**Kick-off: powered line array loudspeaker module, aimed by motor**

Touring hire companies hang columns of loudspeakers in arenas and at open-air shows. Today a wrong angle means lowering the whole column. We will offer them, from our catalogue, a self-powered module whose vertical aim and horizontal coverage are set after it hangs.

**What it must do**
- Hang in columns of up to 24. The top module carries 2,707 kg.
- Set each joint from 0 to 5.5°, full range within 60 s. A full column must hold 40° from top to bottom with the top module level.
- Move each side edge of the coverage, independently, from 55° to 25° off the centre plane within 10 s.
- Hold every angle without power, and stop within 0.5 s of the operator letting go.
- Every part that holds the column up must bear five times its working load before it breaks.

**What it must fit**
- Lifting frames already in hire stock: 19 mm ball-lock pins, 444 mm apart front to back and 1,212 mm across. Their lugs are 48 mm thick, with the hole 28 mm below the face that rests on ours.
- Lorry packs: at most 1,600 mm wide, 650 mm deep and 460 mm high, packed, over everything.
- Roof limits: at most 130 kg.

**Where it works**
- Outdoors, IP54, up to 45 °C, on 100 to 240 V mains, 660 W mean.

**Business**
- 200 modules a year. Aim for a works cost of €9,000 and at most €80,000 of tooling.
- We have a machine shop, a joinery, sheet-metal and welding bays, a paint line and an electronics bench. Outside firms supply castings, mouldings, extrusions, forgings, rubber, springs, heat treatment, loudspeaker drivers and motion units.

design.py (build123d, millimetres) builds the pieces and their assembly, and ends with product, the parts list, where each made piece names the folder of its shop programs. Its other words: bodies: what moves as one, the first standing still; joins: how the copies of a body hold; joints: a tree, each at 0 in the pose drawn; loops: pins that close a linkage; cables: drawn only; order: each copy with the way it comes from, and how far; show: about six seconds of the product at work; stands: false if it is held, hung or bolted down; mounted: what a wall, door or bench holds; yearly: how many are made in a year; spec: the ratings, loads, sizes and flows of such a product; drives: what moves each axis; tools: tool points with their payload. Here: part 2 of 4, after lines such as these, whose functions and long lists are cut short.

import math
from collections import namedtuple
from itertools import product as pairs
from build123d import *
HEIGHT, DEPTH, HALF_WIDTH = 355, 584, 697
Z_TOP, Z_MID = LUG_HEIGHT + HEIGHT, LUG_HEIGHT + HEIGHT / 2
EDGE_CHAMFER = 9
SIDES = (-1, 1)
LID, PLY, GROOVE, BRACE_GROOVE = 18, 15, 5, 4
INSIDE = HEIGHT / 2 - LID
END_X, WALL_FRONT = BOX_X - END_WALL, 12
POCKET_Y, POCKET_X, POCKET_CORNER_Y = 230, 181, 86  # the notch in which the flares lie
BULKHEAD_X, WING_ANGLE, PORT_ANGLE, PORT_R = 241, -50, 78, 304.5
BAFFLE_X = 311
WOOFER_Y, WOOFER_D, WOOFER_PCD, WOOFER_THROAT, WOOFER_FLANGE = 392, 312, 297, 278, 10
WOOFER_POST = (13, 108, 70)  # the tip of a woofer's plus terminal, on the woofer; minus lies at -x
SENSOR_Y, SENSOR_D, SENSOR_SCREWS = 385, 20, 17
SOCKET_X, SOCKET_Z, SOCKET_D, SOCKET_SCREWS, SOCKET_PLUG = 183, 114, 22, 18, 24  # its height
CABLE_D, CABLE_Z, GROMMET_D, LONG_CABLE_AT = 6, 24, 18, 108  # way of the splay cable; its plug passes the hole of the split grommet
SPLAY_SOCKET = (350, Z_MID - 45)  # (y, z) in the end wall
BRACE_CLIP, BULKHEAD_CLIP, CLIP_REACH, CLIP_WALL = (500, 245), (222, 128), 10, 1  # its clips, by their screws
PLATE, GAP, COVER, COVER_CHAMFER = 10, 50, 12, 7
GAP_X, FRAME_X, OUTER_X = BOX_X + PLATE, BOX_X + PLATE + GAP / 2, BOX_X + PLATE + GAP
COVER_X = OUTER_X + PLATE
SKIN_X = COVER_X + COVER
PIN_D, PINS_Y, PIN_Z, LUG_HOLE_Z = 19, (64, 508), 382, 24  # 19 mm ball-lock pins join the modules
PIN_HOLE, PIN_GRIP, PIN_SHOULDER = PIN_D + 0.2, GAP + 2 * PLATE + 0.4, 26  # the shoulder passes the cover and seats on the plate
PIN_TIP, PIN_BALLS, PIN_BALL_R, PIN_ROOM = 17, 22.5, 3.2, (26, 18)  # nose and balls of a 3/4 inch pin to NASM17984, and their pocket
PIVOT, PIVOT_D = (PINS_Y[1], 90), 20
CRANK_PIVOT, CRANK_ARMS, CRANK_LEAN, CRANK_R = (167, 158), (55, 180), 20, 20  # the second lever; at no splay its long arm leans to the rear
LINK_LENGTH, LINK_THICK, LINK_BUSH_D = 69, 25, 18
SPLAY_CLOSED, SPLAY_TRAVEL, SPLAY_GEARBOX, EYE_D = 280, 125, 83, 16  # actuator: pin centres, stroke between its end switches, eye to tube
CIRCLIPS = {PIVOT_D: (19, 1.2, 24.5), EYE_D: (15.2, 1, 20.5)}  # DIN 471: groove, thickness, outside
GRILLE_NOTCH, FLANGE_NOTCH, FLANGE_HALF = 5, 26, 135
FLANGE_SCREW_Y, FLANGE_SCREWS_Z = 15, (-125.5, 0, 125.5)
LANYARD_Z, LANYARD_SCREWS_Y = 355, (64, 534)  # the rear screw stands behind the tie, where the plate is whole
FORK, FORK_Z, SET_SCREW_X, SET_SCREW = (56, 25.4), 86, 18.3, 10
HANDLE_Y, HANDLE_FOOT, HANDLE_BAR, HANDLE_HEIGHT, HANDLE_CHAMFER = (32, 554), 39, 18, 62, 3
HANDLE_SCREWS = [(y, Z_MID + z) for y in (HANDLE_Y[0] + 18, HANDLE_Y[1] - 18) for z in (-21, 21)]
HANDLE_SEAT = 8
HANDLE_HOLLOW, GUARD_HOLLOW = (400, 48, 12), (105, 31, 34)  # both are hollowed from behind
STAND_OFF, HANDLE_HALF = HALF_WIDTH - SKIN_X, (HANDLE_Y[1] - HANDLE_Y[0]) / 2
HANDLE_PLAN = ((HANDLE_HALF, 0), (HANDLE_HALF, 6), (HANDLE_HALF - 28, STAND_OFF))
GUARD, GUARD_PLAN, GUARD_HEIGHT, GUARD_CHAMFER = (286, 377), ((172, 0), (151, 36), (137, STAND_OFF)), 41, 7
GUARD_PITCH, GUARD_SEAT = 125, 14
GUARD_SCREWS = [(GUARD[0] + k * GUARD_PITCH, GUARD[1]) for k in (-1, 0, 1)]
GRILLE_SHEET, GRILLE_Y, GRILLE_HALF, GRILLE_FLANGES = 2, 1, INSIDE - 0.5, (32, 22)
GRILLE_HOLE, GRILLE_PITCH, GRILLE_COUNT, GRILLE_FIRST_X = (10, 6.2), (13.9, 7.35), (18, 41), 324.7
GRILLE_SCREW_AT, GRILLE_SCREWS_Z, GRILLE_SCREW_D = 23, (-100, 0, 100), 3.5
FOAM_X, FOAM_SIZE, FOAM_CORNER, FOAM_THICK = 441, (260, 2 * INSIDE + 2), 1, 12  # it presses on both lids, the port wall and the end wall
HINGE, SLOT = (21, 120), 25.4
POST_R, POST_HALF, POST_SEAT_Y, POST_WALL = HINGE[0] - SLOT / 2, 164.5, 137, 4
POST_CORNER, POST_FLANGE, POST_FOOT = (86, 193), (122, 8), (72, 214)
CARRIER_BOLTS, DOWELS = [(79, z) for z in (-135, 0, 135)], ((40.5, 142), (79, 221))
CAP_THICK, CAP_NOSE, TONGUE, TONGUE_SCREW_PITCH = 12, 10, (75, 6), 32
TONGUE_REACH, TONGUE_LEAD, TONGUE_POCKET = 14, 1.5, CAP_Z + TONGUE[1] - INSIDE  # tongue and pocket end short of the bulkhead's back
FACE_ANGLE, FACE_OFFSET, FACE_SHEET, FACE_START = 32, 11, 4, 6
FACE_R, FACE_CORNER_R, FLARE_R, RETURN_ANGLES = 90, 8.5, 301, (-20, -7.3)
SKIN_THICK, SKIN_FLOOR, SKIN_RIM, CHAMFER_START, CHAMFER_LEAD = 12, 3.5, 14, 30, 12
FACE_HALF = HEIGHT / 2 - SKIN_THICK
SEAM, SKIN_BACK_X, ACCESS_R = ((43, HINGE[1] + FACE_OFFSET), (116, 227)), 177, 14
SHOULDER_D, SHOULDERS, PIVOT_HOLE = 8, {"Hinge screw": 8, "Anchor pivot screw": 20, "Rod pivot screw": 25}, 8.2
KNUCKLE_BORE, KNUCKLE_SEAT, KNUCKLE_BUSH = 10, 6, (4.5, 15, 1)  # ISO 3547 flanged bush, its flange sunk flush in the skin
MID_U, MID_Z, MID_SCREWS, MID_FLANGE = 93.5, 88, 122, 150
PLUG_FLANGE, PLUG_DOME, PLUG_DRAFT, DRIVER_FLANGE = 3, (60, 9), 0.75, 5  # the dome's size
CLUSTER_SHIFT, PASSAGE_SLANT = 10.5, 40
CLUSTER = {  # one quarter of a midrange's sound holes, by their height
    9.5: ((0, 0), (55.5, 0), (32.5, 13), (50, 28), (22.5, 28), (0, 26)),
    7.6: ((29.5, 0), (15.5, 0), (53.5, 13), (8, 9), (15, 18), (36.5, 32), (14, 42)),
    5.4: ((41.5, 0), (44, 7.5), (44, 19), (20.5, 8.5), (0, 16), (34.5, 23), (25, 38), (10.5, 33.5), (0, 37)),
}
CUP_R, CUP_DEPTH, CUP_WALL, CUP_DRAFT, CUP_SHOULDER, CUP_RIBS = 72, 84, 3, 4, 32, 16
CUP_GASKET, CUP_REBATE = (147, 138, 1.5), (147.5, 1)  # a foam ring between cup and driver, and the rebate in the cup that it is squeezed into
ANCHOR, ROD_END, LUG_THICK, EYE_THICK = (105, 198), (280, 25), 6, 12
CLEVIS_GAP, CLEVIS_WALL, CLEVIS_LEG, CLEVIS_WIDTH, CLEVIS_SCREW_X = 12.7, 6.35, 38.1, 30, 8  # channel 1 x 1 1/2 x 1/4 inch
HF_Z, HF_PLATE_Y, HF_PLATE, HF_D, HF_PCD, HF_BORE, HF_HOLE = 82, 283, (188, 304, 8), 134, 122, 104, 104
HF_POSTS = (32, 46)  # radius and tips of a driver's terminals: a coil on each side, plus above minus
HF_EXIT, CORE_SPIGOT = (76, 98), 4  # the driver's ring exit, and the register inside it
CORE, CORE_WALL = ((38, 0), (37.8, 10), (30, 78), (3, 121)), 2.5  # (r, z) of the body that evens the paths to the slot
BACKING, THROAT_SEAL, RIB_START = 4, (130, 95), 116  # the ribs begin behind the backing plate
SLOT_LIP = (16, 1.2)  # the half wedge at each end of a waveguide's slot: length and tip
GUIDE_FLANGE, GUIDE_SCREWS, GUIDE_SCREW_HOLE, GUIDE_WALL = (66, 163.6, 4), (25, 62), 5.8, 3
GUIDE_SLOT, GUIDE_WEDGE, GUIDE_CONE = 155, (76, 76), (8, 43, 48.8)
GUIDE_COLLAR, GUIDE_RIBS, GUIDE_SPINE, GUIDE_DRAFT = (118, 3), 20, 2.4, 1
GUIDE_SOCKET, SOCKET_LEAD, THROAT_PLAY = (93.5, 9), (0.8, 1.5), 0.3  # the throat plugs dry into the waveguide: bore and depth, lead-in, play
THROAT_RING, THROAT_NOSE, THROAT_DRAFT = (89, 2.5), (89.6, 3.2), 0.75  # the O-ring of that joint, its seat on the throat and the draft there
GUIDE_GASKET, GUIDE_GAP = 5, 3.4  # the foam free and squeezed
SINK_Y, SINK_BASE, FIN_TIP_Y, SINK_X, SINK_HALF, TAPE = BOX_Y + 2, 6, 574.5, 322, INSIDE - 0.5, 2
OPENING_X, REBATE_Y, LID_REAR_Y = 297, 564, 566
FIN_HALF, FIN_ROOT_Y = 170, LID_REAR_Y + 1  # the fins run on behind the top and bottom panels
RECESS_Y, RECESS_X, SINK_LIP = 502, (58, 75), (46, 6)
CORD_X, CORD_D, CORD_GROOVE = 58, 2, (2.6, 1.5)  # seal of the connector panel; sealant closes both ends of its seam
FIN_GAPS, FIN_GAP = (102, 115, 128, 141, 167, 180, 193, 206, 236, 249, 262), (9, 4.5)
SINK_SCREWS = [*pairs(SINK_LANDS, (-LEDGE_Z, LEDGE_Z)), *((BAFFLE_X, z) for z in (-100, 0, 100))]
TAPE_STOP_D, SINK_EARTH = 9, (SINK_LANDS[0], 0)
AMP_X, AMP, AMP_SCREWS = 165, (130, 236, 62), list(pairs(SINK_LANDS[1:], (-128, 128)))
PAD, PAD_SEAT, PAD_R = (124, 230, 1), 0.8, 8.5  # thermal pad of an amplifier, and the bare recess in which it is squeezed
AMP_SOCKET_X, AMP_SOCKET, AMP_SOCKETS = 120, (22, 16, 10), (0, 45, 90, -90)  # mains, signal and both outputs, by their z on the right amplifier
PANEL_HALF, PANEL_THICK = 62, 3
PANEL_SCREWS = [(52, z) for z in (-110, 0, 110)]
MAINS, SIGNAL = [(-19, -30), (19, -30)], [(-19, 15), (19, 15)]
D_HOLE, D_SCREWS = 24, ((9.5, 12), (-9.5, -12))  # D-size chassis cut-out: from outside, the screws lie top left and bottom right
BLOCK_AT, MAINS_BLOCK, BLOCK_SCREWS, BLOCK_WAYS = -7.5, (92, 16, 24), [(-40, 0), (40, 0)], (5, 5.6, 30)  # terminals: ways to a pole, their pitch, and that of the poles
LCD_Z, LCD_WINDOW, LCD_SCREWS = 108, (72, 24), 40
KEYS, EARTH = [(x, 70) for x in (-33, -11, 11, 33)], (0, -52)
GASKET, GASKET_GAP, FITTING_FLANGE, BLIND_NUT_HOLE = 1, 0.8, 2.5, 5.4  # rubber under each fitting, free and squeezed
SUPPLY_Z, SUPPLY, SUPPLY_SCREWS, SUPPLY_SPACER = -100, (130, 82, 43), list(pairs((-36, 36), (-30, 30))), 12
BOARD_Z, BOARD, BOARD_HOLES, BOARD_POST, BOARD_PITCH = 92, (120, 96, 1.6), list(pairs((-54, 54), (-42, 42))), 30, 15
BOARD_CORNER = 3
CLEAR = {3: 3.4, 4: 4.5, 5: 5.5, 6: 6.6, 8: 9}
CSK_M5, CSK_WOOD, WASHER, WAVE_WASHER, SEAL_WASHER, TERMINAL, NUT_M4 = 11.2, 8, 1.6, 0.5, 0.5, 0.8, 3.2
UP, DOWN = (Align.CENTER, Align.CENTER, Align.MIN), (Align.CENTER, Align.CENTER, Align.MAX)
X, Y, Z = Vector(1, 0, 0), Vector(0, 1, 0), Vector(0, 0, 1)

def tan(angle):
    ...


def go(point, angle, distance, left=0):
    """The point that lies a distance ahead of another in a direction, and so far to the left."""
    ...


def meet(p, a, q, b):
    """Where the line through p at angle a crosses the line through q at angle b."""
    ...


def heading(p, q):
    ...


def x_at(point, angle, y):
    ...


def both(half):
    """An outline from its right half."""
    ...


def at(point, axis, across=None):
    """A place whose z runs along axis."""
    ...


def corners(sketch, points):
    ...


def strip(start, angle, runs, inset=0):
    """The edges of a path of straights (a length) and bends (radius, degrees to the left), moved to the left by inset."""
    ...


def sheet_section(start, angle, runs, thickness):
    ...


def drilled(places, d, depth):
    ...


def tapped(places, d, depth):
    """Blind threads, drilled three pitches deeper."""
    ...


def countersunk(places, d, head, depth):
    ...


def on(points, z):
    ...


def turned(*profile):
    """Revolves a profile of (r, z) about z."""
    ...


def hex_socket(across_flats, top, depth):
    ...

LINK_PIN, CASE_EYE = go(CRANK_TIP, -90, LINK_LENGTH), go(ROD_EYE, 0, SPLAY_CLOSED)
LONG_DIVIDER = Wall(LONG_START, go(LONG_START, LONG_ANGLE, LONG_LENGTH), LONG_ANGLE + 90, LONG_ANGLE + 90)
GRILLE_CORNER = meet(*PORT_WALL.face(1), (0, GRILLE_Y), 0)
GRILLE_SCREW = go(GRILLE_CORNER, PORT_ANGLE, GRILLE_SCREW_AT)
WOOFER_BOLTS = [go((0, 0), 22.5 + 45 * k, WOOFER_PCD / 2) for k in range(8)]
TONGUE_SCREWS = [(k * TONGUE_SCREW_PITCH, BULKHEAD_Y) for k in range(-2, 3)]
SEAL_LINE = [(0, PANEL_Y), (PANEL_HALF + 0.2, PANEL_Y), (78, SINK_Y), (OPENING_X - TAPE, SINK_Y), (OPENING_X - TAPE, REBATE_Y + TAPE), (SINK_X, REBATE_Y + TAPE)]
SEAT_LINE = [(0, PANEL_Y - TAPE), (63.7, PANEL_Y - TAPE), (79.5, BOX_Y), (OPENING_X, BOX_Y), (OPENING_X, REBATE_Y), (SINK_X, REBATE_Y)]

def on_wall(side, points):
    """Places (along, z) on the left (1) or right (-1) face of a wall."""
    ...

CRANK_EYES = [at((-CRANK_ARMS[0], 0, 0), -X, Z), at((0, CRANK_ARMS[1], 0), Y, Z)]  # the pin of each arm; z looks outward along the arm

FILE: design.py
def chamfered_bar(half, height, size):
    """A bar that stands off y = 0, from the right half of its outer line, with both long edges chamfered."""
    with BuildPart() as bar:
        with BuildSketch():
            Polygon(*both(half), align=None)
        extrude(amount=height / 2, both=True)
        chamfer([e for e in bar.edges() if abs(e.center().Z) > 1 and e.center().Y > 1], size)
    return bar.part


def hollow(places, size):
    with BuildSketch(*[Plane((x, y, 0), x_dir=X, z_dir=Y) for x, y in places]) as pockets:
        RectangleRounded(*size[:2], 8.5)
    extrude(pockets.sketch, size[2], dir=Y, mode=Mode.SUBTRACT)


def make_handle():
    foot, under = HANDLE_HALF - HANDLE_FOOT, STAND_OFF - HANDLE_BAR
    bolts = [(y - HANDLE_Y[0] - HANDLE_HALF, z - Z_MID) for y, z in HANDLE_SCREWS]
    with BuildPart() as handle:
        add(chamfered_bar(HANDLE_PLAN, HANDLE_HEIGHT, HANDLE_CHAMFER))
        with BuildSketch() as grip:
            Polygon(*both([(foot, 0), (foot - 8, under)]), align=None)
            fillet(grip.vertices().group_by(Axis.Y)[-1], 8.5)
        extrude(amount=HANDLE_HEIGHT / 2, both=True, mode=Mode.SUBTRACT)
        hollow([(0, under)], HANDLE_HOLLOW)
        drilled([at((x, STAND_OFF, z), Y) for x, z in bolts], CLEAR[8], STAND_OFF)
        drilled([at((x, STAND_OFF, z), Y) for x, z in bolts], 14, STAND_OFF - HANDLE_SEAT)
    return handle.part


def make_guard():
    """Keeps knocks off the heads of the rigging pins."""
    screws = [at((y - GUARD[0], STAND_OFF, 0), Y) for y, _ in GUARD_SCREWS]
    with BuildPart() as guard:
        add(chamfered_bar(GUARD_PLAN, GUARD_HEIGHT, GUARD_CHAMFER))
        hollow([(s * GUARD_PITCH / 2, 0) for s in SIDES], GUARD_HOLLOW)
        drilled(screws, CLEAR[6], STAND_OFF)
        drilled(screws, 11, STAND_OFF - GUARD_SEAT)
    return guard.part


# ================================================================ grille
GRILLE_BEND = 2 * GRILLE_SHEET
GRILLE_NOSE = go(GRILLE_CORNER, PORT_ANGLE, -GRILLE_SHEET / tan(PORT_ANGLE), GRILLE_SHEET)
GRILLE_SET_BACK = GRILLE_BEND * tan((180 - PORT_ANGLE) / 2)
GRILLE_NORMAL = Vector(*go((0, 0), PORT_ANGLE + 90, 1))
GRILLE_SCREWS = [at(Vector(*GRILLE_SCREW, z) + GRILLE_NORMAL * GRILLE_SHEET, GRILLE_NORMAL) for z in GRILLE_SCREWS_Z]
GRILLE_START = go(GRILLE_NOSE, PORT_ANGLE, GRILLE_FLANGES[0])
GRILLE_FLAT_X = (GRILLE_NOSE[0] + GRILLE_SET_BACK, COVER_X - GRILLE_BEND)
GRILLE_RUNS = [GRILLE_FLANGES[0] - GRILLE_SET_BACK, (GRILLE_BEND, 180 - PORT_ANGLE), GRILLE_FLAT_X[1] - GRILLE_FLAT_X[0], (GRILLE_BEND, 90), GRILLE_FLANGES[1] - GRILLE_BEND]
GRILLE_HOLES = [(GRILLE_FIRST_X + (column + (1 - row % 2) / 2) * GRILLE_PITCH[0], (row - GRILLE_COUNT[1] // 2) * GRILLE_PITCH[1])
                for row in range(GRILLE_COUNT[1]) for column in range(GRILLE_COUNT[0])]


def make_grille():
    left, right = GRILLE_FLAT_X
    front = Plane((0, GRILLE_Y, 0), x_dir=X, z_dir=-Y)
    with BuildPart() as grille:
        extrude(sheet_section(GRILLE_START, PORT_ANGLE + 180, GRILLE_RUNS[:2], GRILLE_SHEET), FLANGE_HALF, both=True)
        extrude(sheet_section((right, GRILLE_Y), 0, GRILLE_RUNS[3:], GRILLE_SHEET), FLANGE_HALF, both=True)
        countersunk(GRILLE_SCREWS, 4, 2 * GRILLE_SCREW_D, GRILLE_SHEET)  # the flare sweeps past these heads
        drilled([at((COVER_X, FLANGE_SCREW_Y, z), X) for z in FLANGE_SCREWS_Z], 6.4, GRILLE_SHEET)
        outline = Wire.make_polygon([(left, -GRILLE_HALF), (right, -GRILLE_HALF), (right, GRILLE_HALF), (left, GRILLE_HALF)])
        hole = Wire(strip((-(GRILLE_HOLE[0] - GRILLE_HOLE[1]) / 2, -GRILLE_HOLE[1] / 2), 0, 2 * [GRILLE_HOLE[0] - GRILLE_HOLE[1], (GRILLE_HOLE[1] / 2, 180)]))
        extrude(front * Face(outline, [Pos(*p) * hole for p in GRILLE_HOLES]), GRILLE_SHEET, dir=Y)
    return grille.part


def make_grille_foam():
    with BuildPart() as foam:
        with BuildSketch():
            RectangleRounded(*FOAM_SIZE, FOAM_CORNER)
        extrude(amount=FOAM_THICK)
    return foam.part


# ================================================================ flares, drawn about the hinge
def face_point(u, w):
    """u runs along the flare's face from the hinge, w into the flare."""
    return go((0, 0), -FACE_ANGLE, u, w)


def from_hinge(point):
    return point[0] - HINGE[0], point[1] - HINGE[1]


def face_runs(start):
    """The face from u = start: straight, into the front plane, round the corner, and back on an arc about the hinge."""
    knee, arc = meet(face_point(0, -FACE_OFFSET), -FACE_ANGLE, (0, -HINGE[1]), 0), go((0, 0), RETURN_ANGLES[0], FLARE_R)
    turn = 90 + RETURN_ANGLES[0]
    corner = meet(arc, turn, knee, 0)
    a, b = FACE_R * tan(FACE_ANGLE / 2), FACE_CORNER_R * tan(turn / 2)
    return [math.dist(face_point(start, -FACE_OFFSET), knee) - a, (FACE_R, FACE_ANGLE), corner[0] - knee[0] - a - b, (FACE_CORNER_R, turn),
            math.dist(corner, arc) - b, (FLARE_R, RETURN_ANGLES[1] - RETURN_ANGLES[0])]


SOUND_HOLES = [(d, x + CLUSTER_SHIFT, y) for d, quarter in CLUSTER.items() for x, y in sorted({(a * x, b * y) for x, y in quarter for a, b in pairs(SIDES, SIDES)})]
MID_BOLTS = list(pairs((-MID_SCREWS / 2, MID_SCREWS / 2), repeat=2))
OVAL = 1 / math.cos(math.radians(PASSAGE_SLANT))
# The chamfer of a skin runs out toward the knuckle: start, direction and runs of its lower edge
SKIN_CHAMFER = (face_point(CHAMFER_START - CHAMFER_LEAD, -FACE_OFFSET - CHAMFER_LEAD), 90 - FACE_ANGLE,
                [(CHAMFER_LEAD, -90), *face_runs(CHAMFER_START)[:2], face_runs(0)[2] + 25])


def mid_place(z, w):
    return at((*face_point(MID_U, w), z), (*face_point(0, 1), 0), (*face_point(1, 0), 0))


def make_flare_face():
    with BuildPart() as face:
        extrude(sheet_section(face_point(FACE_START, -FACE_OFFSET), -FACE_ANGLE, face_runs(FACE_START), FACE_SHEET), FACE_HALF, both=True)
        fronts = [mid_place(s * MID_Z, -FACE_OFFSET) for s in SIDES]
        with BuildSketch(*fronts):
            for d, x, y in SOUND_HOLES:
                with Locations((x, y)):
                    Ellipse(OVAL * d / 2, d / 2)
        extrude(amount=FACE_SHEET, mode=Mode.SUBTRACT)
        countersunk([front * at((x, y, 0), -Z) for front in fronts for x, y in MID_BOLTS], CLEAR[5], CSK_M5, FACE_SHEET)
    return face.part


def make_flare_skin(side):
    """Closes a flare at the top or the bottom, and carries its hinge bush; the face is welded to z = 0."""
    front = strip(face_point(0, -FACE_OFFSET), -FACE_ANGLE, face_runs(0))
    seam = [from_hinge(p) for p in SEAM]
    back = [tuple(front[-1] @ 1)[:2], from_hinge((SKIN_BACK_X, SEAM[1][1])), seam[1], seam[0], (0, FACE_OFFSET)]
    inset = face_point(0, SKIN_RIM - FACE_OFFSET)
    rim = [face_point(22, SKIN_RIM - FACE_OFFSET), meet(inset, -FACE_ANGLE, (0, SKIN_RIM - HINGE[1]), 0), (FLARE_R - 30, SKIN_RIM - HINGE[1])]
    with BuildPart() as skin:
        with BuildSketch() as plan:
            with BuildLine():
                add(front)
                Polyline(*back)
                ThreePointArc(back[-1], (-FACE_OFFSET, 0), front[0] @ 0)
            make_face()
            fillet(corners(plan, [seam[0]]), 5.5)
            with Locations(from_hinge(ANCHOR)):  # the way to the actuator's rear screw
                Circle(ACCESS_R, mode=Mode.SUBTRACT)
        extrude(amount=SKIN_THICK, dir=Z)
        with BuildSketch() as pocket:
            Polygon(*rim, go(rim[2], 74, 250), face_point(22, 250), align=None)
            fillet(corners(pocket, [rim[1]]), FACE_R - SKIN_RIM)
            fillet(corners(pocket, [rim[0], rim[2]]), 8.5)
        extrude(amount=SKIN_THICK - SKIN_FLOOR, dir=Z, mode=Mode.SUBTRACT)
        path = Wire(strip(*SKIN_CHAMFER))
        with BuildSketch(Plane(path @ 0, x_dir=Z.cross(path % 0), z_dir=path % 0)) as cutter:
            Polygon((-1, SKIN_THICK - EDGE_CHAMFER - 1), (EDGE_CHAMFER + 1, SKIN_THICK + 1), (-1, SKIN_THICK + 1), align=None)
        sweep(cutter.sketch, path, mode=Mode.SUBTRACT)
        drilled([(0, 0, SKIN_THICK)], KNUCKLE_BORE, SKIN_THICK)
        drilled([(0, 0, SKIN_THICK)], 13.5, SKIN_THICK - KNUCKLE_SEAT)
        drilled([at((0, 0, 0), -Z)], KNUCKLE_BUSH[1] + 0.5, KNUCKLE_BUSH[2])
        if side < 0:
            mirror(about=Plane.XY, mode=Mode.REPLACE)
    return skin.part


def make_right_hand_skin():
    return make_flare_skin(1)


def make_left_hand_skin():
    return make_flare_skin(-1)


def make_rod_lug():
    reach = ROD_END[1] - FACE_SHEET
    with BuildPart() as lug:
        with BuildSketch() as outline:
            Polygon((-20, -reach), (9, -reach), (11, -reach + 10), (11, 10), (-9, 10), align=None)
            fillet(outline.vertices().group_by(Axis.Y)[-1], 8)
        extrude(amount=LUG_THICK / 2, both=True)
        drilled([(0, 0, LUG_THICK / 2)], PIVOT_HOLE, LUG_THICK)
    return lug.part


def mid_flange(inset=0):
    with BuildSketch() as flange:
        Rectangle(MID_FLANGE - 2 * inset, MID_FLANGE - 2 * inset)
        Circle(MID_SCREWS / math.sqrt(2) + 8 - inset, mode=Mode.INTERSECT)
    return flange.sketch


PASSAGE = Vector(-math.sin(math.radians(PASSAGE_SLANT)), 0, math.cos(math.radians(PASSAGE_SLANT)))


def make_phase_plug():
    """Fills the cone of a midrange. Its passages lean toward the horn's mouth, and the mould opens along them."""
    (radius, rise), reach = PLUG_DOME, 30
    with BuildPart() as plug:
        loft([mid_flange(), Pos(PASSAGE * PLUG_FLANGE * OVAL) * mid_flange(0.15)], ruled=True)
        with BuildSketch():
            with Locations(*[(x + PLUG_FLANGE * tan(PASSAGE_SLANT) / 2, y) for x, y in MID_BOLTS]):
                SlotOverall(9, CLEAR[5])
        extrude(amount=PLUG_FLANGE * OVAL, dir=PASSAGE, mode=Mode.SUBTRACT)
        with Locations((0, 0, PLUG_FLANGE)):
            Cone(radius, radius / 3, rise, align=UP)
        for d in CLUSTER:
            with Locations(*[at((x, y, 0), PASSAGE) for size, x, y in SOUND_HOLES if size == d]):
                Cone(d / 2 - reach * tan(PLUG_DRAFT), d / 2 + reach * tan(PLUG_DRAFT), 2 * reach, mode=Mode.SUBTRACT)
    return plug.part


def cup_shape(inset):
    foot = CUP_R - inset
    with BuildSketch(Plane.XZ) as section:
        top = (foot - (CUP_DEPTH - inset) * tan(CUP_DRAFT), CUP_DEPTH - inset)
        Polygon((0, 0), (foot, 0), top, (0, top[1]), align=None)
        fillet(corners(section, [top]), CUP_SHOULDER - inset)
    return section.sketch


def cup_hollow():
    """The inside of a cup, with the rebate for its gasket."""
    diameter, depth = CUP_REBATE
    with BuildPart() as inside:
        revolve(cup_shape(CUP_WALL), Axis.Z)
        Cone(diameter / 2, diameter / 2 - depth * tan(CUP_DRAFT), depth, align=UP)
    return inside.part


def make_midrange_cup():
    crown = CUP_R - CUP_DEPTH * tan(CUP_DRAFT)
    with BuildPart() as cup:
        extrude(mid_flange(), CUP_WALL)
        revolve(cup_shape(0), Axis.Z)
        fillet(cup.edges(Select.NEW).filter_by(GeomType.CIRCLE), CUP_WALL / 2)  # over the gasket's rebate
        with BuildSketch(Plane.YZ) as rib:
            Polygon((-1.3, CUP_DEPTH - 40), (1.3, CUP_DEPTH - 40), (0.7, CUP_DEPTH), (-0.7, CUP_DEPTH), align=None)
        blade = extrude(rib.sketch, CUP_R, dir=X, mode=Mode.PRIVATE) & Cone(crown + 2, crown - 9, 38, align=UP, mode=Mode.PRIVATE).moved(Pos(0, 0, CUP_DEPTH - 42))
        with PolarLocations(0, CUP_RIBS, start_angle=180 / CUP_RIBS):
            add(blade)
        add(cup_hollow(), mode=Mode.SUBTRACT)
        drilled(on(MID_BOLTS, CUP_WALL), CLEAR[5], CUP_WALL)
        drilled([(0, 0, CUP_DEPTH)], 12.3, CUP_WALL)
    return cup.part


def make_cup_gasket():
    """Shuts the air behind a midrange in, and the rain out; the cup's corners bear on the driver beside it."""
    return make_ring(*CUP_GASKET)


# ================================================================ throat
def post_section():
    nose = go(HINGE, -FACE_ANGLE, POST_R)
    slope = heading(nose, POST_CORNER)
    inside, flange_y = (go(nose, slope, 0, POST_WALL), slope), POCKET_Y - POST_FLANGE[1]
    knee, shelf = meet(*inside, (POST_CORNER[0] - POST_WALL, 0), 90), (GUIDE_FLANGE[0] / 2 + 1.5, POST_SEAT_Y + 11)
    with BuildSketch() as section:
        with BuildLine():
            Polyline(nose, POST_CORNER, (POST_CORNER[0], flange_y), (POST_FLANGE[0], flange_y), (POST_FLANGE[0], POCKET_Y), (POST_FOOT[0], POCKET_Y), POST_FOOT,
                     (knee[0], POST_FOOT[1]), knee, (x_at(*inside, shelf[1]), shelf[1]), shelf, (shelf[0], POST_SEAT_Y), (SLOT / 2, POST_SEAT_Y), (SLOT / 2, HINGE[1]))
            ThreePointArc((SLOT / 2, HINGE[1]), (HINGE[0], HINGE[1] - POST_R), nose)
        make_face()
    return section.sketch


def make_hinge_post():
    """An extrusion: lip of the HF slot, hinge of a flare, and side wall of the carrier."""
    with BuildPart() as post:
        extrude(post_section(), POST_HALF, both=True)
        for s in SIDES:
            tapped([at((*HINGE, s * POST_HALF), s * Z)], 6, 12)
            drilled([at((*p, s * POST_HALF), s * Z) for p in DOWELS], 4.1, 9)
            tapped([at((GUIDE_SCREWS[0], POST_SEAT_Y, s * HF_Z + k * GUIDE_SCREWS[1]), Y) for k in SIDES], 5, 9)
            drilled([at((ANCHOR[0] + s * CLEVIS_SCREW_X, POCKET_Y, 0), Y)], 5, POST_FLANGE[1])
        tapped([at((x, POCKET_Y, z), Y) for x, z in CARRIER_BOLTS], 6, 11)
    return post.part


def make_carrier_cap():
    slope = heading(*SEAM)
    edge, front, rear = (go(SEAM[0], slope, 0, 1), slope), SEAM[0][1] + 1, POCKET_Y - 0.3
    with BuildPart() as cap:
        with BuildSketch() as plan:
            Polygon(*both([(x_at(*edge, front), front), (x_at(*edge, rear), rear), (TONGUE[0], rear), (TONGUE[0], POCKET_Y + TONGUE_REACH)]), align=None)
            fillet(plan.vertices().group_by(Axis.Y)[0], 5)
            fillet(corners(plan, [(s * TONGUE[0], rear) for s in SIDES]), 6.5)
            with Locations((0, front)):  # a nose between the knuckles closes the end of the HF slot
                Rectangle(2 * HINGE[0], CAP_NOSE, align=(Align.CENTER, Align.MAX))
            with Locations(*[(s * HINGE[0], HINGE[1]) for s in SIDES]):
                Circle(front - HINGE[1], mode=Mode.SUBTRACT)
        extrude(amount=CAP_THICK, dir=Z)
        with Locations((0, rear, TONGUE[1])):
            Box(4 * TONGUE[0], 2 * PLY, CAP_THICK, align=(Align.CENTER, Align.MIN, Align.MIN), mode=Mode.SUBTRACT)
        chamfer(cap.edges().filter_by(Axis.X).group_by(Axis.Y)[-1], TONGUE_LEAD)
        drilled(on(TONGUE_SCREWS, TONGUE[1]), 5, TONGUE[1])
        drilled([at((s * x, y, 0), -Z) for s in SIDES for x, y in DOWELS], 4, 8)
    return cap.part


CLEVIS_Y = POCKET_Y - POST_FLANGE[1]


def make_anchor_clevis():
    """Holds the rear eye of a flare actuator from both sides. Its back lies on z = 0; the leg toward -y is tapped."""
    with BuildPart() as clevis:
        Box(CLEVIS_WIDTH, CLEVIS_GAP + 2 * CLEVIS_WALL, CLEVIS_LEG, align=UP)
        with Locations((0, 0, CLEVIS_WALL)):
            Box(CLEVIS_WIDTH, CLEVIS_GAP, CLEVIS_LEG, align=UP, mode=Mode.SUBTRACT)
        for side, d in zip(SIDES, (6, PIVOT_HOLE)):
            drilled([at((0, side * (CLEVIS_GAP / 2 + CLEVIS_WALL), CLEVIS_Y - ANCHOR[1]), side * Y)], d, CLEVIS_WALL)
        drilled([(s * CLEVIS_SCREW_X, 0, CLEVIS_WALL) for s in SIDES], CLEAR[5], CLEVIS_WALL)
    return clevis.part


def guide_wedge(wall):
    """The slot's passage, or with a wall its outside, which has a ridge on the parting line."""
    sections = []
    for z, height in ((0, GUIDE_SLOT), (GUIDE_WEDGE[1], GUIDE_WEDGE[0])):
        x, y = SLOT / 2 + wall - z * tan(GUIDE_DRAFT), height / 2 + wall
        ridge = [(0, y + x * tan(GUIDE_DRAFT))] if wall else []
        half = [(x, y), *ridge, (-x, y)]
        sections.append(Face(Wire.make_polygon(on(half + [(-a, -b) for a, b in half], z))))
    return loft(sections, ruled=True, mode=Mode.PRIVATE)


def guide_cone():
    return Cone(*GUIDE_CONE[:2], GUIDE_WEDGE[1], align=UP, mode=Mode.PRIVATE)


def guide_lips():
    """They stand forward between the posts; two of them make the divider in the middle of the slot."""
    (length, tip), draft = SLOT_LIP, SLOT_LIP[0] * tan(GUIDE_DRAFT)
    x, inner, outer = SLOT / 2 - 0.3, GUIDE_SLOT / 2, GUIDE_FLANGE[1] / 2 - 0.4
    sections = ((0, x, inner, outer), (-length, x - draft, outer - draft - tip, outer - draft))
    return [loft([Face(Wire.make_polygon([(-w, s * a, z), (w, s * a, z), (w, s * b, z), (-w, s * b, z)])) for z, w, a, b in sections], ruled=True, mode=Mode.PRIVATE) for s in SIDES]


def socket_profile():
    """(r, z) of the socket for the throat, from the rim of its floor to its mouth."""
    r, floor = GUIDE_SOCKET[0] / 2, GUIDE_WEDGE[1]
    mouth = floor + GUIDE_SOCKET[1]
    return [(r, floor), (r, mouth - SOCKET_LEAD[1]), (r + SOCKET_LEAD[0], mouth)]


def make_waveguide():
    """Turns the ring-shaped exit of an HF driver into half of the slot."""
    (r0, r1, _), knee, (width, height, thick) = GUIDE_CONE, GUIDE_WEDGE[1], GUIDE_FLANGE
    socket, rim, under = socket_profile(), GUIDE_SOCKET[0] / 2 + GUIDE_WALL, knee - GUIDE_WALL
    with BuildPart() as guide:
        with BuildSketch() as flange:
            side = height / 2 - width / 2 * tan(GUIDE_DRAFT)
            Polygon(*both([(0, -height / 2), (width / 2, -side), (width / 2, side), (0, height / 2)]), align=None)
            fillet([v for v in flange.vertices() if abs(v.X) > 1], 4)
        extrude(amount=thick + 1, dir=Z)
        with BuildSketch(Plane.XZ):  # draft on the flange's back
            Polygon(*both([(0, thick + 0.2), (width, thick - 0.5), (width, thick + 2)]), align=None)
        extrude(amount=height, both=True, mode=Mode.SUBTRACT)
        add(guide_wedge(GUIDE_WALL))
        turned((0, 0), (r0 + GUIDE_WALL, 0), (r0 + GUIDE_WALL + (r1 - r0) * under / knee, under), (rim, under + 0.5), (rim, socket[-1][1]), *reversed(socket), (0, knee))
        with BuildSketch(Plane.YZ):  # a spine along each narrow side, from the flange to the socket
            Polygon(*both([(height / 2 - 1, thick - 1), (rim - 1, under + 1)]), align=None)
        extrude(amount=GUIDE_SPINE / 2, both=True)
        add([guide_wedge(0), guide_cone()], mode=Mode.SUBTRACT)
        add(guide_lips())
        drilled(on(pairs(*[(-v, v) for v in GUIDE_SCREWS]), thick + 1), GUIDE_SCREW_HOLE, thick + 1)
    return guide.part


def throat_profile():
    """(r, z) of the bore and of the outside, each from the front; z is the waveguide's."""
    (_, r1, r2), knee, wall, seat = GUIDE_CONE, GUIDE_WEDGE[1], GUIDE_WALL, HF_PLATE_Y - POST_SEAT_Y - GUIDE_GAP
    collar, end, nose, pilot = seat - GUIDE_COLLAR[1], seat + GUIDE_GAP + 3, THROAT_NOSE[0] / 2, (GUIDE_SOCKET[0] - THROAT_PLAY) / 2
    step, mouth, draft = knee + THROAT_NOSE[1], knee + GUIDE_SOCKET[1], tan(THROAT_DRAFT)
    return ([(r1, knee), (r2, end)],
            [(nose - 0.4, knee), (nose - (step - knee - 0.4) * draft, knee + 0.4), (nose, step), (pilot - (mouth - step) * draft, step), (pilot, mouth),
             (r2 + wall - 0.6, collar), (GUIDE_COLLAR[0] / 2, collar), (GUIDE_COLLAR[0] / 2, seat), (r2 + wall, seat), (r2 + wall - 0.3, end)])

def make_hf_throat():
    """The barrel round a wave core: smooth where it passes the bulkhead's seal, ribbed behind it.

    The gasket on its collar keeps its nose on the floor of the waveguide's socket. With the driver plate off, it pulls out by hand.
    """
    bore, outside = throat_profile()
    (foot, knee), (neck, collar) = outside[4:6]
    root = foot + (neck - foot) * (RIB_START - knee) / (collar - knee)
    with BuildPart() as throat:
        turned(*outside, *reversed(bore))
        ends = [Face(Wire.make_polygon([(r - 1, -w, z), (r + high, -w, z), (r + high, w, z), (r - 1, w, z)])) for r, z, high, w in ((root, RIB_START, 2, 0.6), (neck, collar, 6.5, 1.2))]
        with PolarLocations(0, GUIDE_RIBS):
            add(loft(ends, ruled=True, mode=Mode.PRIVATE))
    return throat.part


def core_section(wall=0):
    """The outside of a wave core, or with a wall the room in it."""
    sides = [(go(a, heading(a, b), 0, wall), heading(a, b)) for a, b in zip(CORE, CORE[1:])]
    ends = [((0, 0), 0), *sides, ((0, CORE[-1][1] - wall), 0)]
    with BuildSketch(Plane.XZ) as section:
        Polygon((0, 0), *(meet(*a, *b) for a, b in zip(ends, ends[1:])), ends[-1][0], align=None)
    return section.sketch


def make_wave_core():
    """Bonded on the register of an HF driver, it leaves a ring-shaped passage in the throat and the waveguide."""
    with BuildPart() as core:
        revolve(core_section(), Axis.Z)
        revolve(core_section(CORE_WALL), Axis.Z, mode=Mode.SUBTRACT)
    return core.part


def make_waveguide_gasket():
    return make_ring(GUIDE_COLLAR[0], HF_BORE, GUIDE_GASKET)


def make_throat_seal():
    """Squeezed in the bulkhead's recess and stretched round the throat, it shuts the woofers' chamber off from the carrier."""
    return make_ring(*THROAT_SEAL, GUIDE_GASKET)


HF_BOLTS = [go((0, 0), 45 + 90 * k, HF_PCD / 2) for k in range(4)]


def make_hf_plate(thick, bore, tapped_holes=()):
    with BuildPart() as plate:
        with BuildSketch():
            RectangleRounded(*HF_PLATE[:2], 10)
        extrude(amount=thick)
        drilled([(0, s * HF_Z, thick) for s in SIDES], bore, thick)
        drilled([(s * x, z, thick) for s in SIDES for x, z in CARRIER_BOLTS], CLEAR[6], thick)
        if tapped_holes:
            drilled([(x, y + s * HF_Z, thick) for s in SIDES for x, y in tapped_holes], 5, thick)
    return plate.part


def make_driver_plate():
    return make_hf_plate(HF_PLATE[2], HF_BORE, HF_BOLTS)


def make_backing_plate():
    """Spreads the load of the carrier bolts over the plywood, and presses the throat seals."""
    return make_hf_plate(BACKING, HF_HOLE)


def make_ring(outer, bore, height):
    with BuildPart() as ring:
        Cylinder(outer / 2, height, align=UP)
        drilled([(0, 0, height)], bore, height)
    return ring.part


def make_driver_spacer():
    return make_ring(16, 7, HF_PLATE_Y - POCKET_Y - PLY - BACKING)


# ================================================================ rear plate
def sink_section():
    base, lip = SINK_Y + SINK_BASE, RECESS_Y + SINK_LIP[1]
    fins = [p for x in reversed(FIN_GAPS) for p in ((x + FIN_GAP[0] / 2, FIN_TIP_Y), (x + FIN_GAP[1] / 2, base), (x - FIN_GAP[1] / 2, base), (x - FIN_GAP[0] / 2, FIN_TIP_Y))]
    groove = [(CORD_X + s * CORD_GROOVE[0] / 2, RECESS_Y + deep * CORD_GROOVE[1]) for s, deep in ((-1, 0), (-1, 1), (1, 1), (1, 0))]
    return [(SINK_LIP[0], RECESS_Y), *groove, (x_at(SEAL_LINE[1], heading(*SEAL_LINE[1:3]), RECESS_Y), RECESS_Y), *SEAL_LINE[2:], (SINK_X, FIN_TIP_Y), *fins,
            (RECESS_X[1], FIN_TIP_Y), (RECESS_X[0], lip), (SINK_LIP[0], lip)]


def make_heat_sink():
    with BuildPart() as sink:
        with BuildSketch():
            Polygon(*sink_section(), align=None)
        extrude(amount=FIN_HALF, both=True)
        with Locations(*[(0, FIN_ROOT_Y, s * (SINK_HALF + LID / 2)) for s in SIDES]):
            Box(2 * SINK_X, DEPTH, LID, align=(Align.MIN, Align.MAX, Align.CENTER), mode=Mode.SUBTRACT)
        with BuildSketch(Plane((AMP_X, SINK_Y, 0), x_dir=X, z_dir=Y)):
            RectangleRounded(PAD[0] + 2, PAD[1] + 2, PAD_R)
        extrude(amount=PAD_SEAT, mode=Mode.SUBTRACT)
        drilled([at((x, FIN_TIP_Y, z), Y) for x, z in SINK_SCREWS], CLEAR[4], FIN_TIP_Y - SINK_Y)
        drilled([at((x, RECESS_Y + SINK_LIP[1], z), Y) for x, z in PANEL_SCREWS], CLEAR[4], SINK_LIP[1])
        tapped([at((x, SINK_Y, z), -Y) for x, z in (*AMP_SCREWS, SINK_EARTH)], 4, 9.5)
    return sink.part


def make_connector_panel():
    """Drawn in (x, z), with the outer face on z = 0."""
    with BuildPart() as panel:
        with BuildSketch():
            RectangleRounded(2 * PANEL_HALF, 2 * SINK_HALF, 2)
            with Locations((0, LCD_Z)):
                RectangleRounded(*LCD_WINDOW, 1.5, mode=Mode.SUBTRACT)
        extrude(amount=PANEL_THICK)
        for points, d in ((MAINS + SIGNAL, D_HOLE), (KEYS, 12.2), (PANEL_NUTS, BLIND_NUT_HOLE), ([EARTH], 4), (PANEL_TAPS, 3),
                          (SUPPLY_POSTS + BLOCK_POSTS, CLEAR[3]), (BOARD_POSTS, 4.2)):
            drilled(on(points, PANEL_THICK), d, PANEL_THICK)
    return panel.part


PANEL_NUTS = [(s * x, z) for s in SIDES for x, z in PANEL_SCREWS]
PANEL_TAPS = [(x + dx, z + dz) for x, z in MAINS + SIGNAL for dx, dz in D_SCREWS] + [(s * LCD_SCREWS, LCD_Z) for s in SIDES]


def make_bare_board():
    with BuildPart() as board:
        with BuildSketch():
            RectangleRounded(*BOARD[:2], BOARD_CORNER)
        extrude(amount=BOARD[2])
        drilled(on(BOARD_HOLES, BOARD[2]), 3.2, BOARD[2])
    return board.part


def make_input_board():
    return make_bare_board()


def make_motion_board():
    return make_bare_board()


# ================================================================ bought units
def make_woofer():
    """12 inch, with the gasket face on z = 0."""
    rim = WOOFER_D / 2
    with BuildPart() as woofer:
        turned((138, 0), (rim, 0), (rim, WOOFER_FLANGE), (139, WOOFER_FLANGE), (128, 36), (90, 62), (84, 76), (78, 76), (84, 59), (124, 33), (135, 8))
        with PolarLocations(0, 6):
            with Locations((118, 0, 42)):
                Box(76, 84, 48, mode=Mode.SUBTRACT)
        turned((0, 28), (30, 33), (48, 46), (124, 3), (131, 1), (139, 3), (139, 5), (126, 6), (50, 50), (50, 78), (0, 78))  # cone, surround and coil
        turned((0, 76), (87, 76), (87, 108), (62, 140), (20, 142), (20, 120), (0, 120))  # motor
        with PolarLocations(0, 4, start_angle=0):
            with GridLocations(1, 10, 1, 6):
                with Locations((78, 0, 124)):
                    Box(56, 4, 42, mode=Mode.SUBTRACT)
        for pole in SIDES:  # spring terminals; plus is the thicker
            with Locations(at((pole * WOOFER_POST[0], *WOOFER_POST[1:]), Y)):
                Cylinder(5 + pole / 2, 24, align=DOWN)
        drilled(on(WOOFER_BOLTS, WOOFER_FLANGE), CLEAR[6], WOOFER_FLANGE)
    return woofer.part


def make_midrange():
    """6.5 inch, with the gasket face on z = 0."""
    with BuildPart() as mid:
        extrude(mid_flange(), DRIVER_FLANGE)
        turned((0, DRIVER_FLANGE), (67, DRIVER_FLANGE), (60, 22), (42, 42), (46, 44), (46, 60), (30, 66), (16, 66), (14, 69), (0, 69))
        with BuildSketch(Plane.XZ) as cone:
            Polygon((0, 0), (66, 0), (64, 3), (22, 22), (12, 15), (0, 13), align=None)
        revolve(cone.sketch, Axis.Z, mode=Mode.SUBTRACT)
        drilled(on(MID_BOLTS, DRIVER_FLANGE), CLEAR[5], DRIVER_FLANGE)
    return mid.part


def hf_post(coil, pole):
    x, y = go((0, 0), -45 * pole, HF_POSTS[0])
    return Vector(coil * x, y, HF_POSTS[1])


def make_hf_driver():
    """Coaxial compression driver with its face on z = 0, and two terminals for each voice coil."""
    register, (inner, outer) = CORE[0][0] - CORE_WALL - 0.2, (d / 2 for d in HF_EXIT)
    with BuildPart() as driver:
        turned((0, -CORE_SPIGOT), (register - 0.5, -CORE_SPIGOT), (register, 0.5 - CORE_SPIGOT), (register, 0), (inner, 0), (inner + 3, 8), (outer - 3, 8), (outer, 0), (HF_D / 2, 0),
               (HF_D / 2, 13), (48, 13), (40, 30), (14, 32), (0, 32))
        with BuildSketch(Plane.XZ) as fin:
            Polygon((30, 12), (HF_D / 2 - 2, 12), (HF_D / 2 - 4, 22), (50, 30), (30, 30), align=None)
        with PolarLocations(0, 12, start_angle=0):
            add(extrude(fin.sketch, 1.5, both=True, mode=Mode.PRIVATE))
        for coil, pole in pairs(SIDES, SIDES):  # plus is the thicker
            with Locations(hf_post(coil, pole)):
                Cylinder(4.5 + pole / 2, 18, align=DOWN)
        drilled(on(HF_BOLTS, 13), CLEAR[5], 13)
    return driver.part


def make_splay_actuator_case():
    """Motor beside the screw tube, hung from its eye at the origin; the rod leaves toward -y."""
    tube = SPLAY_CLOSED - SPLAY_GEARBOX - 36
    with BuildPart() as case:
        with BuildSketch():
            Circle(18)
            with Locations((0, -20)):
                Rectangle(36, 40)
        extrude(amount=(GAP - 1) / 2, both=True)
        with BuildSketch(Plane((36, -33, 0), x_dir=X, z_dir=-Y)):
            RectangleRounded(128, 66, 20)
        extrude(amount=SPLAY_GEARBOX - 33)
        with Locations(at((0, -SPLAY_GEARBOX, 0), -Y)):
            Cylinder(23, tube, align=UP)
        with Locations(at((67, -SPLAY_GEARBOX, 0), -Y)):
            Cylinder(31, 112, align=UP)
        with Locations(at((98, -58, 0), X)):
            Cylinder(7, 12, align=UP)
        drilled([at((0, -SPLAY_GEARBOX - tube, 0), -Y)], 28.1, tube)
        drilled([(0, 0, GAP / 2)], EYE_D, GAP)
    return case.part


def make_splay_actuator_rod():
    """With its eye at the origin."""
    with BuildPart() as rod:
        with BuildSketch():
            Circle(18)
            with Locations((0, 13)):
                Rectangle(28, 26)
        extrude(amount=FORK[1] / 2 - 0.2, both=True)
        with Locations(at((0, 26, 0), Y)):
            Cylinder(14, SPLAY_CLOSED - SPLAY_GEARBOX - 26, align=UP)
        drilled([(0, 0, GAP / 2)], EYE_D, GAP)
    return rod.part


FLARE_REACH = math.dist(ANCHOR, ROD_END)


def actuator_eye(way):
    with BuildSketch() as eye:
        Circle(9)
        with Locations((way * 12, 0)):
            Rectangle(24, 14)
        Circle(SHOULDER_D / 2 + 0.02, mode=Mode.SUBTRACT)
    extrude(eye.sketch, EYE_THICK / 2 - 0.05, both=True)


def make_flare_actuator_case():
    """Flat, with its eye at the origin; the rod leaves toward +x."""
    with BuildPart() as case:
        with BuildSketch() as outline:
            Polygon((22, -18), (218, -18), (218, 24), (186, 24), (166, 56), (22, 56), align=None)
            fillet(outline.vertices(), 4)
        extrude(amount=17, both=True)
        actuator_eye(1)
        drilled([at((218, 0, 0), X)], 18.1, 130)
        drilled(on([(36, 44), (32, 0), (150, 44), (202, 14), (202, -11)], 17), 7, 2)
    return case.part


def make_flare_actuator_rod():
    with BuildPart() as rod:
        actuator_eye(-1)
        with Locations(at((-20, 0, 0), -X)):
            Cylinder(9, FLARE_REACH - 88 - 20, align=UP)
    return rod.part


def make_ball_lock_pin():
    """Its shoulder is on z = 0."""
    tip, head = -PIN_GRIP - PIN_TIP, ((PIN_SHOULDER / 2, 4), (9, 8), (9, 17), (16.5, 20), (16.5, 24), (15, 25.5), (4, 25.5), (4, 32), (0, 32))
    with BuildPart() as pin:
        turned((0, tip), (PIN_D / 2 - 1.5, tip), (PIN_D / 2, tip + 1.5), (PIN_D / 2, 0), (PIN_SHOULDER / 2, 0), *((r, COVER + z) for r, z in head))
        reach = PIN_BALLS / 2 - PIN_BALL_R
        with Locations(*[(s * reach, 0, -PIN_GRIP - math.sqrt(PIN_BALL_R ** 2 - (PIN_D / 2 - reach) ** 2)) for s in SIDES]):
            Sphere(PIN_BALL_R)
    return pin.part


def make_lanyard_tab():
    with BuildPart() as tab:
        with BuildSketch():
            SlotCenterToCenter(12, 9)
            with Locations((-6, 0)):
                Circle(CLEAR[4] / 2, mode=Mode.SUBTRACT)
        extrude(amount=1)
    return tab.part


def make_amplifier():
    width, height, depth = AMP
    with BuildPart() as amp:
        Box(width, height + 36, 4, align=UP)
        Box(width, height, depth, align=UP)
        for s in SIDES:  # vents of the cage
            with BuildSketch(Plane((0, s * height / 2, depth / 2 + 2), x_dir=X, z_dir=s * Y)):
                with GridLocations(12, 12, 10, 4):
                    Rectangle(6, 6)
            extrude(amount=-3, mode=Mode.SUBTRACT)
        with Locations(*[(AMP_SOCKET_X - AMP_X, z, depth) for z in AMP_SOCKETS]):  # keyed sockets with their plugs
            Box(*AMP_SOCKET, align=UP)
        drilled([(x - AMP_X, z, 4) for x, z in AMP_SCREWS], CLEAR[4], 4)
    return amp.part


def make_thermal_pad():
    with BuildPart() as pad:
        with BuildSketch():
            RectangleRounded(*PAD[:2], PAD_R)
        extrude(amount=PAD[2])
    return pad.part


def block_way(pole, way):
    """Pole -1 is live, 0 neutral and 1 earth."""
    return pole * BLOCK_WAYS[2] + (way - BLOCK_WAYS[0] // 2) * BLOCK_WAYS[1]


def make_mains_block():
    with BuildPart() as block:
        Box(*MAINS_BLOCK, align=UP)
        drilled([(block_way(pole, way), 0, MAINS_BLOCK[2]) for pole in (-1, 0, 1) for way in range(BLOCK_WAYS[0])], 4, 3)
        drilled([at((*p, 0), -Z) for p in BLOCK_SCREWS], 3, 7)
    return block.part


def make_power_supply():
    with BuildPart() as supply:
        Box(*SUPPLY, align=UP)
        with BuildSketch(Plane((0, SUPPLY[1] / 2, SUPPLY[2] / 2), x_dir=X, z_dir=Y)):
            with GridLocations(10, 10, 12, 3):
                Rectangle(5, 5)
        extrude(amount=-3, mode=Mode.SUBTRACT)
        drilled([at((*p, 0), -Z) for p in SUPPLY_SCREWS], 3, 7)
    return supply.part


def make_dsp_card():
    with BuildPart() as card:
        add(make_bare_board())
        for x, y, size in ((-18, 8, (24, 24, 2.5)), (16, 14, (16, 16, 2)), (14, -16, (14, 22, 2)), (-36, -20, (16, 21, 11)), (36, -20, (16, 21, 11))):
            with Locations((x, y, BOARD[2])):
                Box(*size, align=UP)
    return card.part


def connector_flange():
    with BuildSketch() as flange:
        RectangleRounded(26, 31, 3.5)
        with Locations(*[(x, -z) for x, z in D_SCREWS]):
            Circle(CLEAR[3] / 2, mode=Mode.SUBTRACT)
    return flange.sketch


def make_chassis_connector(bore):
    """D-size; the flange lies on z = 0."""
    with BuildPart() as connector:
        extrude(connector_flange(), FITTING_FLANGE)
        Cylinder(D_HOLE / 2 - 0.2, 28, align=DOWN)
        drilled([(0, 0, FITTING_FLANGE)], bore, 16)
    return connector.part


def make_connector_gasket():
    with BuildPart() as gasket:
        extrude(connector_flange(), GASKET)
        drilled([(0, 0, GASKET)], D_HOLE - 0.4, GASKET)
    return gasket.part


def display_flange():
    with BuildSketch() as flange:
        RectangleRounded(2 * LCD_SCREWS + 8, LCD_WINDOW[1] + 8, 3)
        with GridLocations(2 * LCD_SCREWS, 1, 2, 1):
            Circle(CLEAR[3] / 2, mode=Mode.SUBTRACT)
    return flange.sketch


def make_display():
    with BuildPart() as display:
        extrude(display_flange(), FITTING_FLANGE)
        with BuildSketch():
            RectangleRounded(LCD_WINDOW[0] - 0.6, LCD_WINDOW[1] - 0.6, 2)
        extrude(amount=-14)
        with Locations((0, 0, FITTING_FLANGE)):
            Box(64, 16, 1, mode=Mode.SUBTRACT)
    return display.part


def make_display_gasket():
    with BuildPart() as gasket:
        extrude(display_flange(), GASKET)
        with BuildSketch():
            RectangleRounded(*LCD_WINDOW, 1.5)
        extrude(amount=GASKET, mode=Mode.SUBTRACT)
    return gasket.part


def make_key():
    with BuildPart() as key:
        turned((0, 4), (4.5, 4), (4.5, 2.5), (7, 2.5), (8, 1), (8, 0), (6, 0), (6, -13), (4.5, -13), (4.5, -17), (0, -17))
    return key.part


def barrel_flange(d, screws):
    with BuildSketch() as flange:
        RectangleRounded(2 * screws + 10, d + 6, 4)
        with GridLocations(2 * screws, 1, 2, 1):
            Circle(2, mode=Mode.SUBTRACT)
    return flange.sketch


def make_flanged_barrel(d, length, screws, back):
    """A sensor or bulkhead socket: its flange stands on z = 0, its barrel goes down through the panel."""
    with BuildPart() as unit:
        extrude(barrel_flange(d, screws), FITTING_FLANGE)
        Cylinder(d / 2 - 0.2, length, align=DOWN)
        Cylinder(d / 2 - 2, back, align=UP)
    return unit.part


def make_sensor_gasket():
    with BuildPart() as gasket:
        extrude(barrel_flange(SENSOR_D, SENSOR_SCREWS), GASKET)
        drilled([(0, 0, GASKET)], SENSOR_D, GASKET)
    return gasket.part


def make_foam_tape():
    """As squeezed, from 3 mm down to the stops that lie in its holes. It reaches both lids."""
    with BuildPart() as tape:
        with BuildSketch():
            Polygon(*both([*SEAT_LINE[1:], *reversed(SEAL_LINE[1:])]), align=None)
        extrude(amount=INSIDE, both=True)
        Box(2 * (OPENING_X - TAPE), 4 * DEPTH, 2 * (INSIDE - PLY), mode=Mode.SUBTRACT)
        drilled([at((s * x, FIN_TIP_Y, z), Y) for s in SIDES for x, z in SINK_SCREWS], TAPE_STOP_D, 20)
    return tape.part


# ================================================================ standard parts
def make_cap_screw(d, length):  # ISO 4762
    head = {4: 7, 5: 8.5, 6: 10, 8: 13}[d] / 2
    with BuildPart() as screw:
        turned((0, -length), (d / 2 - 0.5, -length), (d / 2, 0.5 - length), (d / 2, 0), (head, 0), (head, 0.9 * d), (head - 0.1 * d, d), (0, d))
        hex_socket({4: 3, 5: 4, 6: 5, 8: 6}[d], d, 0.55 * d)
    return screw.part


def make_button_screw(d, length):  # ISO 7380
    head, high = 0.95 * d, 0.55 * d
    with BuildPart() as screw:
        turned((0, -length), (d / 2 - 0.4, -length), (d / 2, 0.4 - length), (d / 2, 0), (head, 0), (head, 0.15 * high), (0.9 * head, 0.4 * high), (0.41 * head, high), (0, high))
        hex_socket(d / 2 + 0.5, high, 0.6 * high)
    return screw.part


def make_countersunk_screw(length):  # ISO 10642 M5
    with BuildPart() as screw:
        turned((0, -length), (2, -length), (2.5, 0.5 - length), (2.5, 2.5 - CSK_M5 / 2), (CSK_M5 / 2, 0), (0, 0))
        hex_socket(3, 0, 2.2)
    return screw.part


def make_wood_screw(d, length):
    with BuildPart() as screw:
        turned((0, -length), (0.15, -length), (d / 2, 1.2 * d - length), (d / 2, -d / 2), (d, 0), (0, 0))
        hex_socket(2.5, 0, 0.45 * d)
    return screw.part


def make_tapping_screw(length):
    with BuildPart() as screw:
        turned((0, -length), (0.35, -length), (1.75, 2.8 - length), (1.75, 0), (3.3, 0), (3.3, 1.7), (2.25, 2.9), (0, 2.9))
        hex_socket(2.5, 2.9, 1.6)
    return screw.part


def make_shoulder_screw(shoulder):
    """8 mm shoulder, M6; the shoulder's end is on z = 0."""
    with BuildPart() as screw:
        turned((0, -9), (2.5, -9), (3, -8.5), (3, 0), (3.98, 0), (3.98, shoulder), (6.5, shoulder), (6.5, shoulder + 4), (6, shoulder + 4.5), (0, shoulder + 4.5))
        hex_socket(4, shoulder + 4.5, 3)
    return screw.part


def make_set_screw():  # ISO 4026 M5 x 10
    with BuildPart() as screw:
        turned((0, -SET_SCREW), (1.9, -SET_SCREW), (2.5, 0.6 - SET_SCREW), (2.5, 0), (0, 0))
        hex_socket(2.5, 0, 3.9)
    return screw.part


def make_nut(d, across_flats, height, collar=0):
    with BuildPart() as nut:
        with BuildSketch():
            RegularPolygon(across_flats / 2, 6, major_radius=False)
        extrude(amount=height)
        if collar:
            Cylinder(across_flats / 2 - 0.4, height + collar, align=UP)
        drilled([(0, 0, height + collar)], d, height + collar)
    return nut.part


def make_flanged_bush(bore, outer, length, flange, thickness):
    """The flange stands on z = 0. Also a T-nut, a clinch nut and a grommet."""
    with BuildPart() as bush:
        turned((bore / 2, -length), (outer / 2, -length), (outer / 2, 0), (flange / 2, 0), (flange / 2, thickness), (bore / 2, thickness))
    return bush.part


def make_o_ring(bore, cord):
    with BuildPart() as ring:
        Torus((bore + cord) / 2, cord / 2)
    return ring.part


def make_circlip(d):
    groove, thickness, outer = CIRCLIPS[d]
    with BuildPart() as clip:
        add(make_ring(outer, groove, thickness))
        with Locations((outer / 2, 0, 0)):
            Box(outer / 2, 2, 4 * thickness, mode=Mode.SUBTRACT)
    return clip.part


def make_plain_pin(d, length):
    with BuildPart() as pin:
        Cylinder(d / 2, length, align=UP)
        chamfer(pin.edges().filter_by(GeomType.CIRCLE), 0.4)
    return pin.part


def make_gland():
    with BuildPart() as gland:
        turned((2.5, -8), (6, -8), (6, 5.5), (8.4, 5.5), (8.4, 16), (6, 22), (2.5, 22))
        add(make_nut(5, 15, 3.5))
    return gland.part


def make_blind_nut():
    """Self-clinching M4 with a closed end; the body stands on z = 0."""
    with BuildPart() as nut:
        turned((2, -0.9), (BLIND_NUT_HOLE / 2, -0.9), (BLIND_NUT_HOLE / 2, 0), (4, 0), (4, 2.1), (2.6, 2.1), (2.6, 10.3), (0, 10.3), (0, 7.5), (2, 6.2))
    return nut.part


def make_blind_standoff():
    with BuildPart() as standoff:
        Cylinder(2.1, BOARD_POST, align=UP)
        drilled([(0, 0, BOARD_POST)], 3, 9.5)
    return standoff.part


def make_cable_clip():
    """Its screw is at the origin; the cable runs along y."""
    outer = CABLE_D / 2 + CLIP_WALL
    with BuildPart() as clip:
        with BuildSketch(Plane.XZ):
            with Locations((-CLIP_REACH, 0)):
                Rectangle(CLIP_REACH + 5, 2 * CLIP_WALL, align=Align.MIN)
            with Locations((-CLIP_REACH, outer)):
                Circle(outer)
                Circle(CABLE_D / 2, mode=Mode.SUBTRACT)
        extrude(amount=5, both=True)
        drilled([(0, 0, 2 * CLIP_WALL)], 4, 2 * CLIP_WALL)
    return clip.part


def make_board_spacer():
    with BuildPart() as spacer:
        with BuildSketch():
            RegularPolygon(2.75, 6, major_radius=False)
        extrude(amount=BOARD_PITCH)
        Cylinder(1.5, 6, align=DOWN)
        drilled([(0, 0, BOARD_PITCH)], 3, 7)
    return spacer.part


# ================================================================ places; every list holds the left half first
HALVES = [Pos(0, 0, Z_MID) * Rot(0, 180, 0), Pos(0, 0, Z_MID)]  # also bottom and top
TURNED_OVER = HALVES[0] * Pos(0, 0, -Z_MID)
FLARES = [half * Pos(*HINGE) for half in HALVES]
PANEL = at((0, RECESS_Y, Z_MID), -Y, X)


def halves(*places):
    return [half * place for half in HALVES for place in places]


def flares(*places):
    return [flare * place for flare in FLARES for place in places]


def frame_plane(x):
    return at((x, 0, 0), X, Y)


def frames(x, thickness=0):
    """For what is drawn in (y, z), from x outward."""
    return [frame_plane(-x - thickness), frame_plane(x)]


def layers(xs, thickness):
    return [frames(x, thickness)[k] for k in (0, 1) for x in xs]


def through(x, points, way=1):
    """Places (y, z) at x on both ends, looking outward or inward."""
    return [at((s * x, y, z), s * way * X, Y) for s in SIDES for y, z in points]


def mids(w, *places):
    return flares(*[mid_place(s * MID_Z, w) * place for s in SIDES for place in places or [Pos()]])


def panel(points, z=0, way=1):
    """Places on the connector panel, z inward from its outer face."""
    return [PANEL * at((*p, z), way * Z, X) for p in points]


def lanyard(side, y):
    """The wire from a pin's neck to its tab: points, and the two ferrules on it."""
    x = SKIN_X
    path = [(x + 12, PIN_Z - 9), (x + 22, PIN_Z - 17), (x + 32, PIN_Z - 17), (x + 46, PIN_Z - 17), (x + 68, PIN_Z - 22), (x + 75, PIN_Z - 38), (x + 61, PIN_Z - 48),
            (x + 31, LANYARD_Z - 8), (x + 17, LANYARD_Z - 4), (x + 1.5, LANYARD_Z)]
    points = [Vector(side * px, y + (12 if k == len(path) - 1 else 6), z) for k, (px, z) in enumerate(path)]
    return points, [at(points[a], points[a + 1] - points[a]) for a in (2, 7)]


PLUG_W = FACE_SHEET - FACE_OFFSET
CUP_W = PLUG_W + PLUG_FLANGE + DRIVER_FLANGE
WOOFER = at((BAFFLE_X - PLY / 2, WOOFER_Y, 0), -X, -Y)
ACTUATOR_ANGLE = heading(ANCHOR, ROD_END)
LONG_GROMMET = LONG_DIVIDER.place * on_wall(-1, [(LONG_CABLE_AT, CABLE_Z)])[0]
GUIDES = halves(at((0, POST_SEAT_Y, HF_Z), Y, X))
GUIDE_BOLTS = [p * Pos(x, y, GUIDE_FLANGE[2]) for p in GUIDES for x, y in pairs(*[(-v, v) for v in GUIDE_SCREWS])]
HF_DRIVERS = [at((0, HF_PLATE_Y + HF_PLATE[2], Z_MID + s * HF_Z), Y, X) for s in SIDES]  # both the same way up
WOOFERS = [at((s * (BAFFLE_X - PLY / 2), WOOFER_Y, Z_MID), -s * X, -s * Y) for s in SIDES]  # terminals up: plus is the rear one on the left, the front one on the right
SENSORS = halves(at((0, SENSOR_Y, INSIDE), -Z, X))
SOCKETS = [at((s * SOCKET_X, POCKET_Y + PLY, Z_MID + SOCKET_Z), Y, X) for s in SIDES]
SPLAY_SOCKETS = through(END_X + PLY, [SPLAY_SOCKET])
LEVERS = frames(FRAME_X)
CRANKS = [f * Location((*CRANK_PIVOT, 0), -CRANK_LEAN) for f in LEVERS]
LINKS = [f * Location((LINK_PIN[0], LINK_PIN[1] + LINK_LENGTH / 2, 0), 90) for f in LEVERS]
HUBS = [hub for f, crank in zip(LEVERS, CRANKS) for hub in (f * Pos(*PIVOT), crank)]
FORKS = [fork for f, crank in zip(LEVERS, CRANKS) for fork in (f * at((*LINK_PIN, 0), Y, Z), *(crank * eye for eye in CRANK_EYES))]
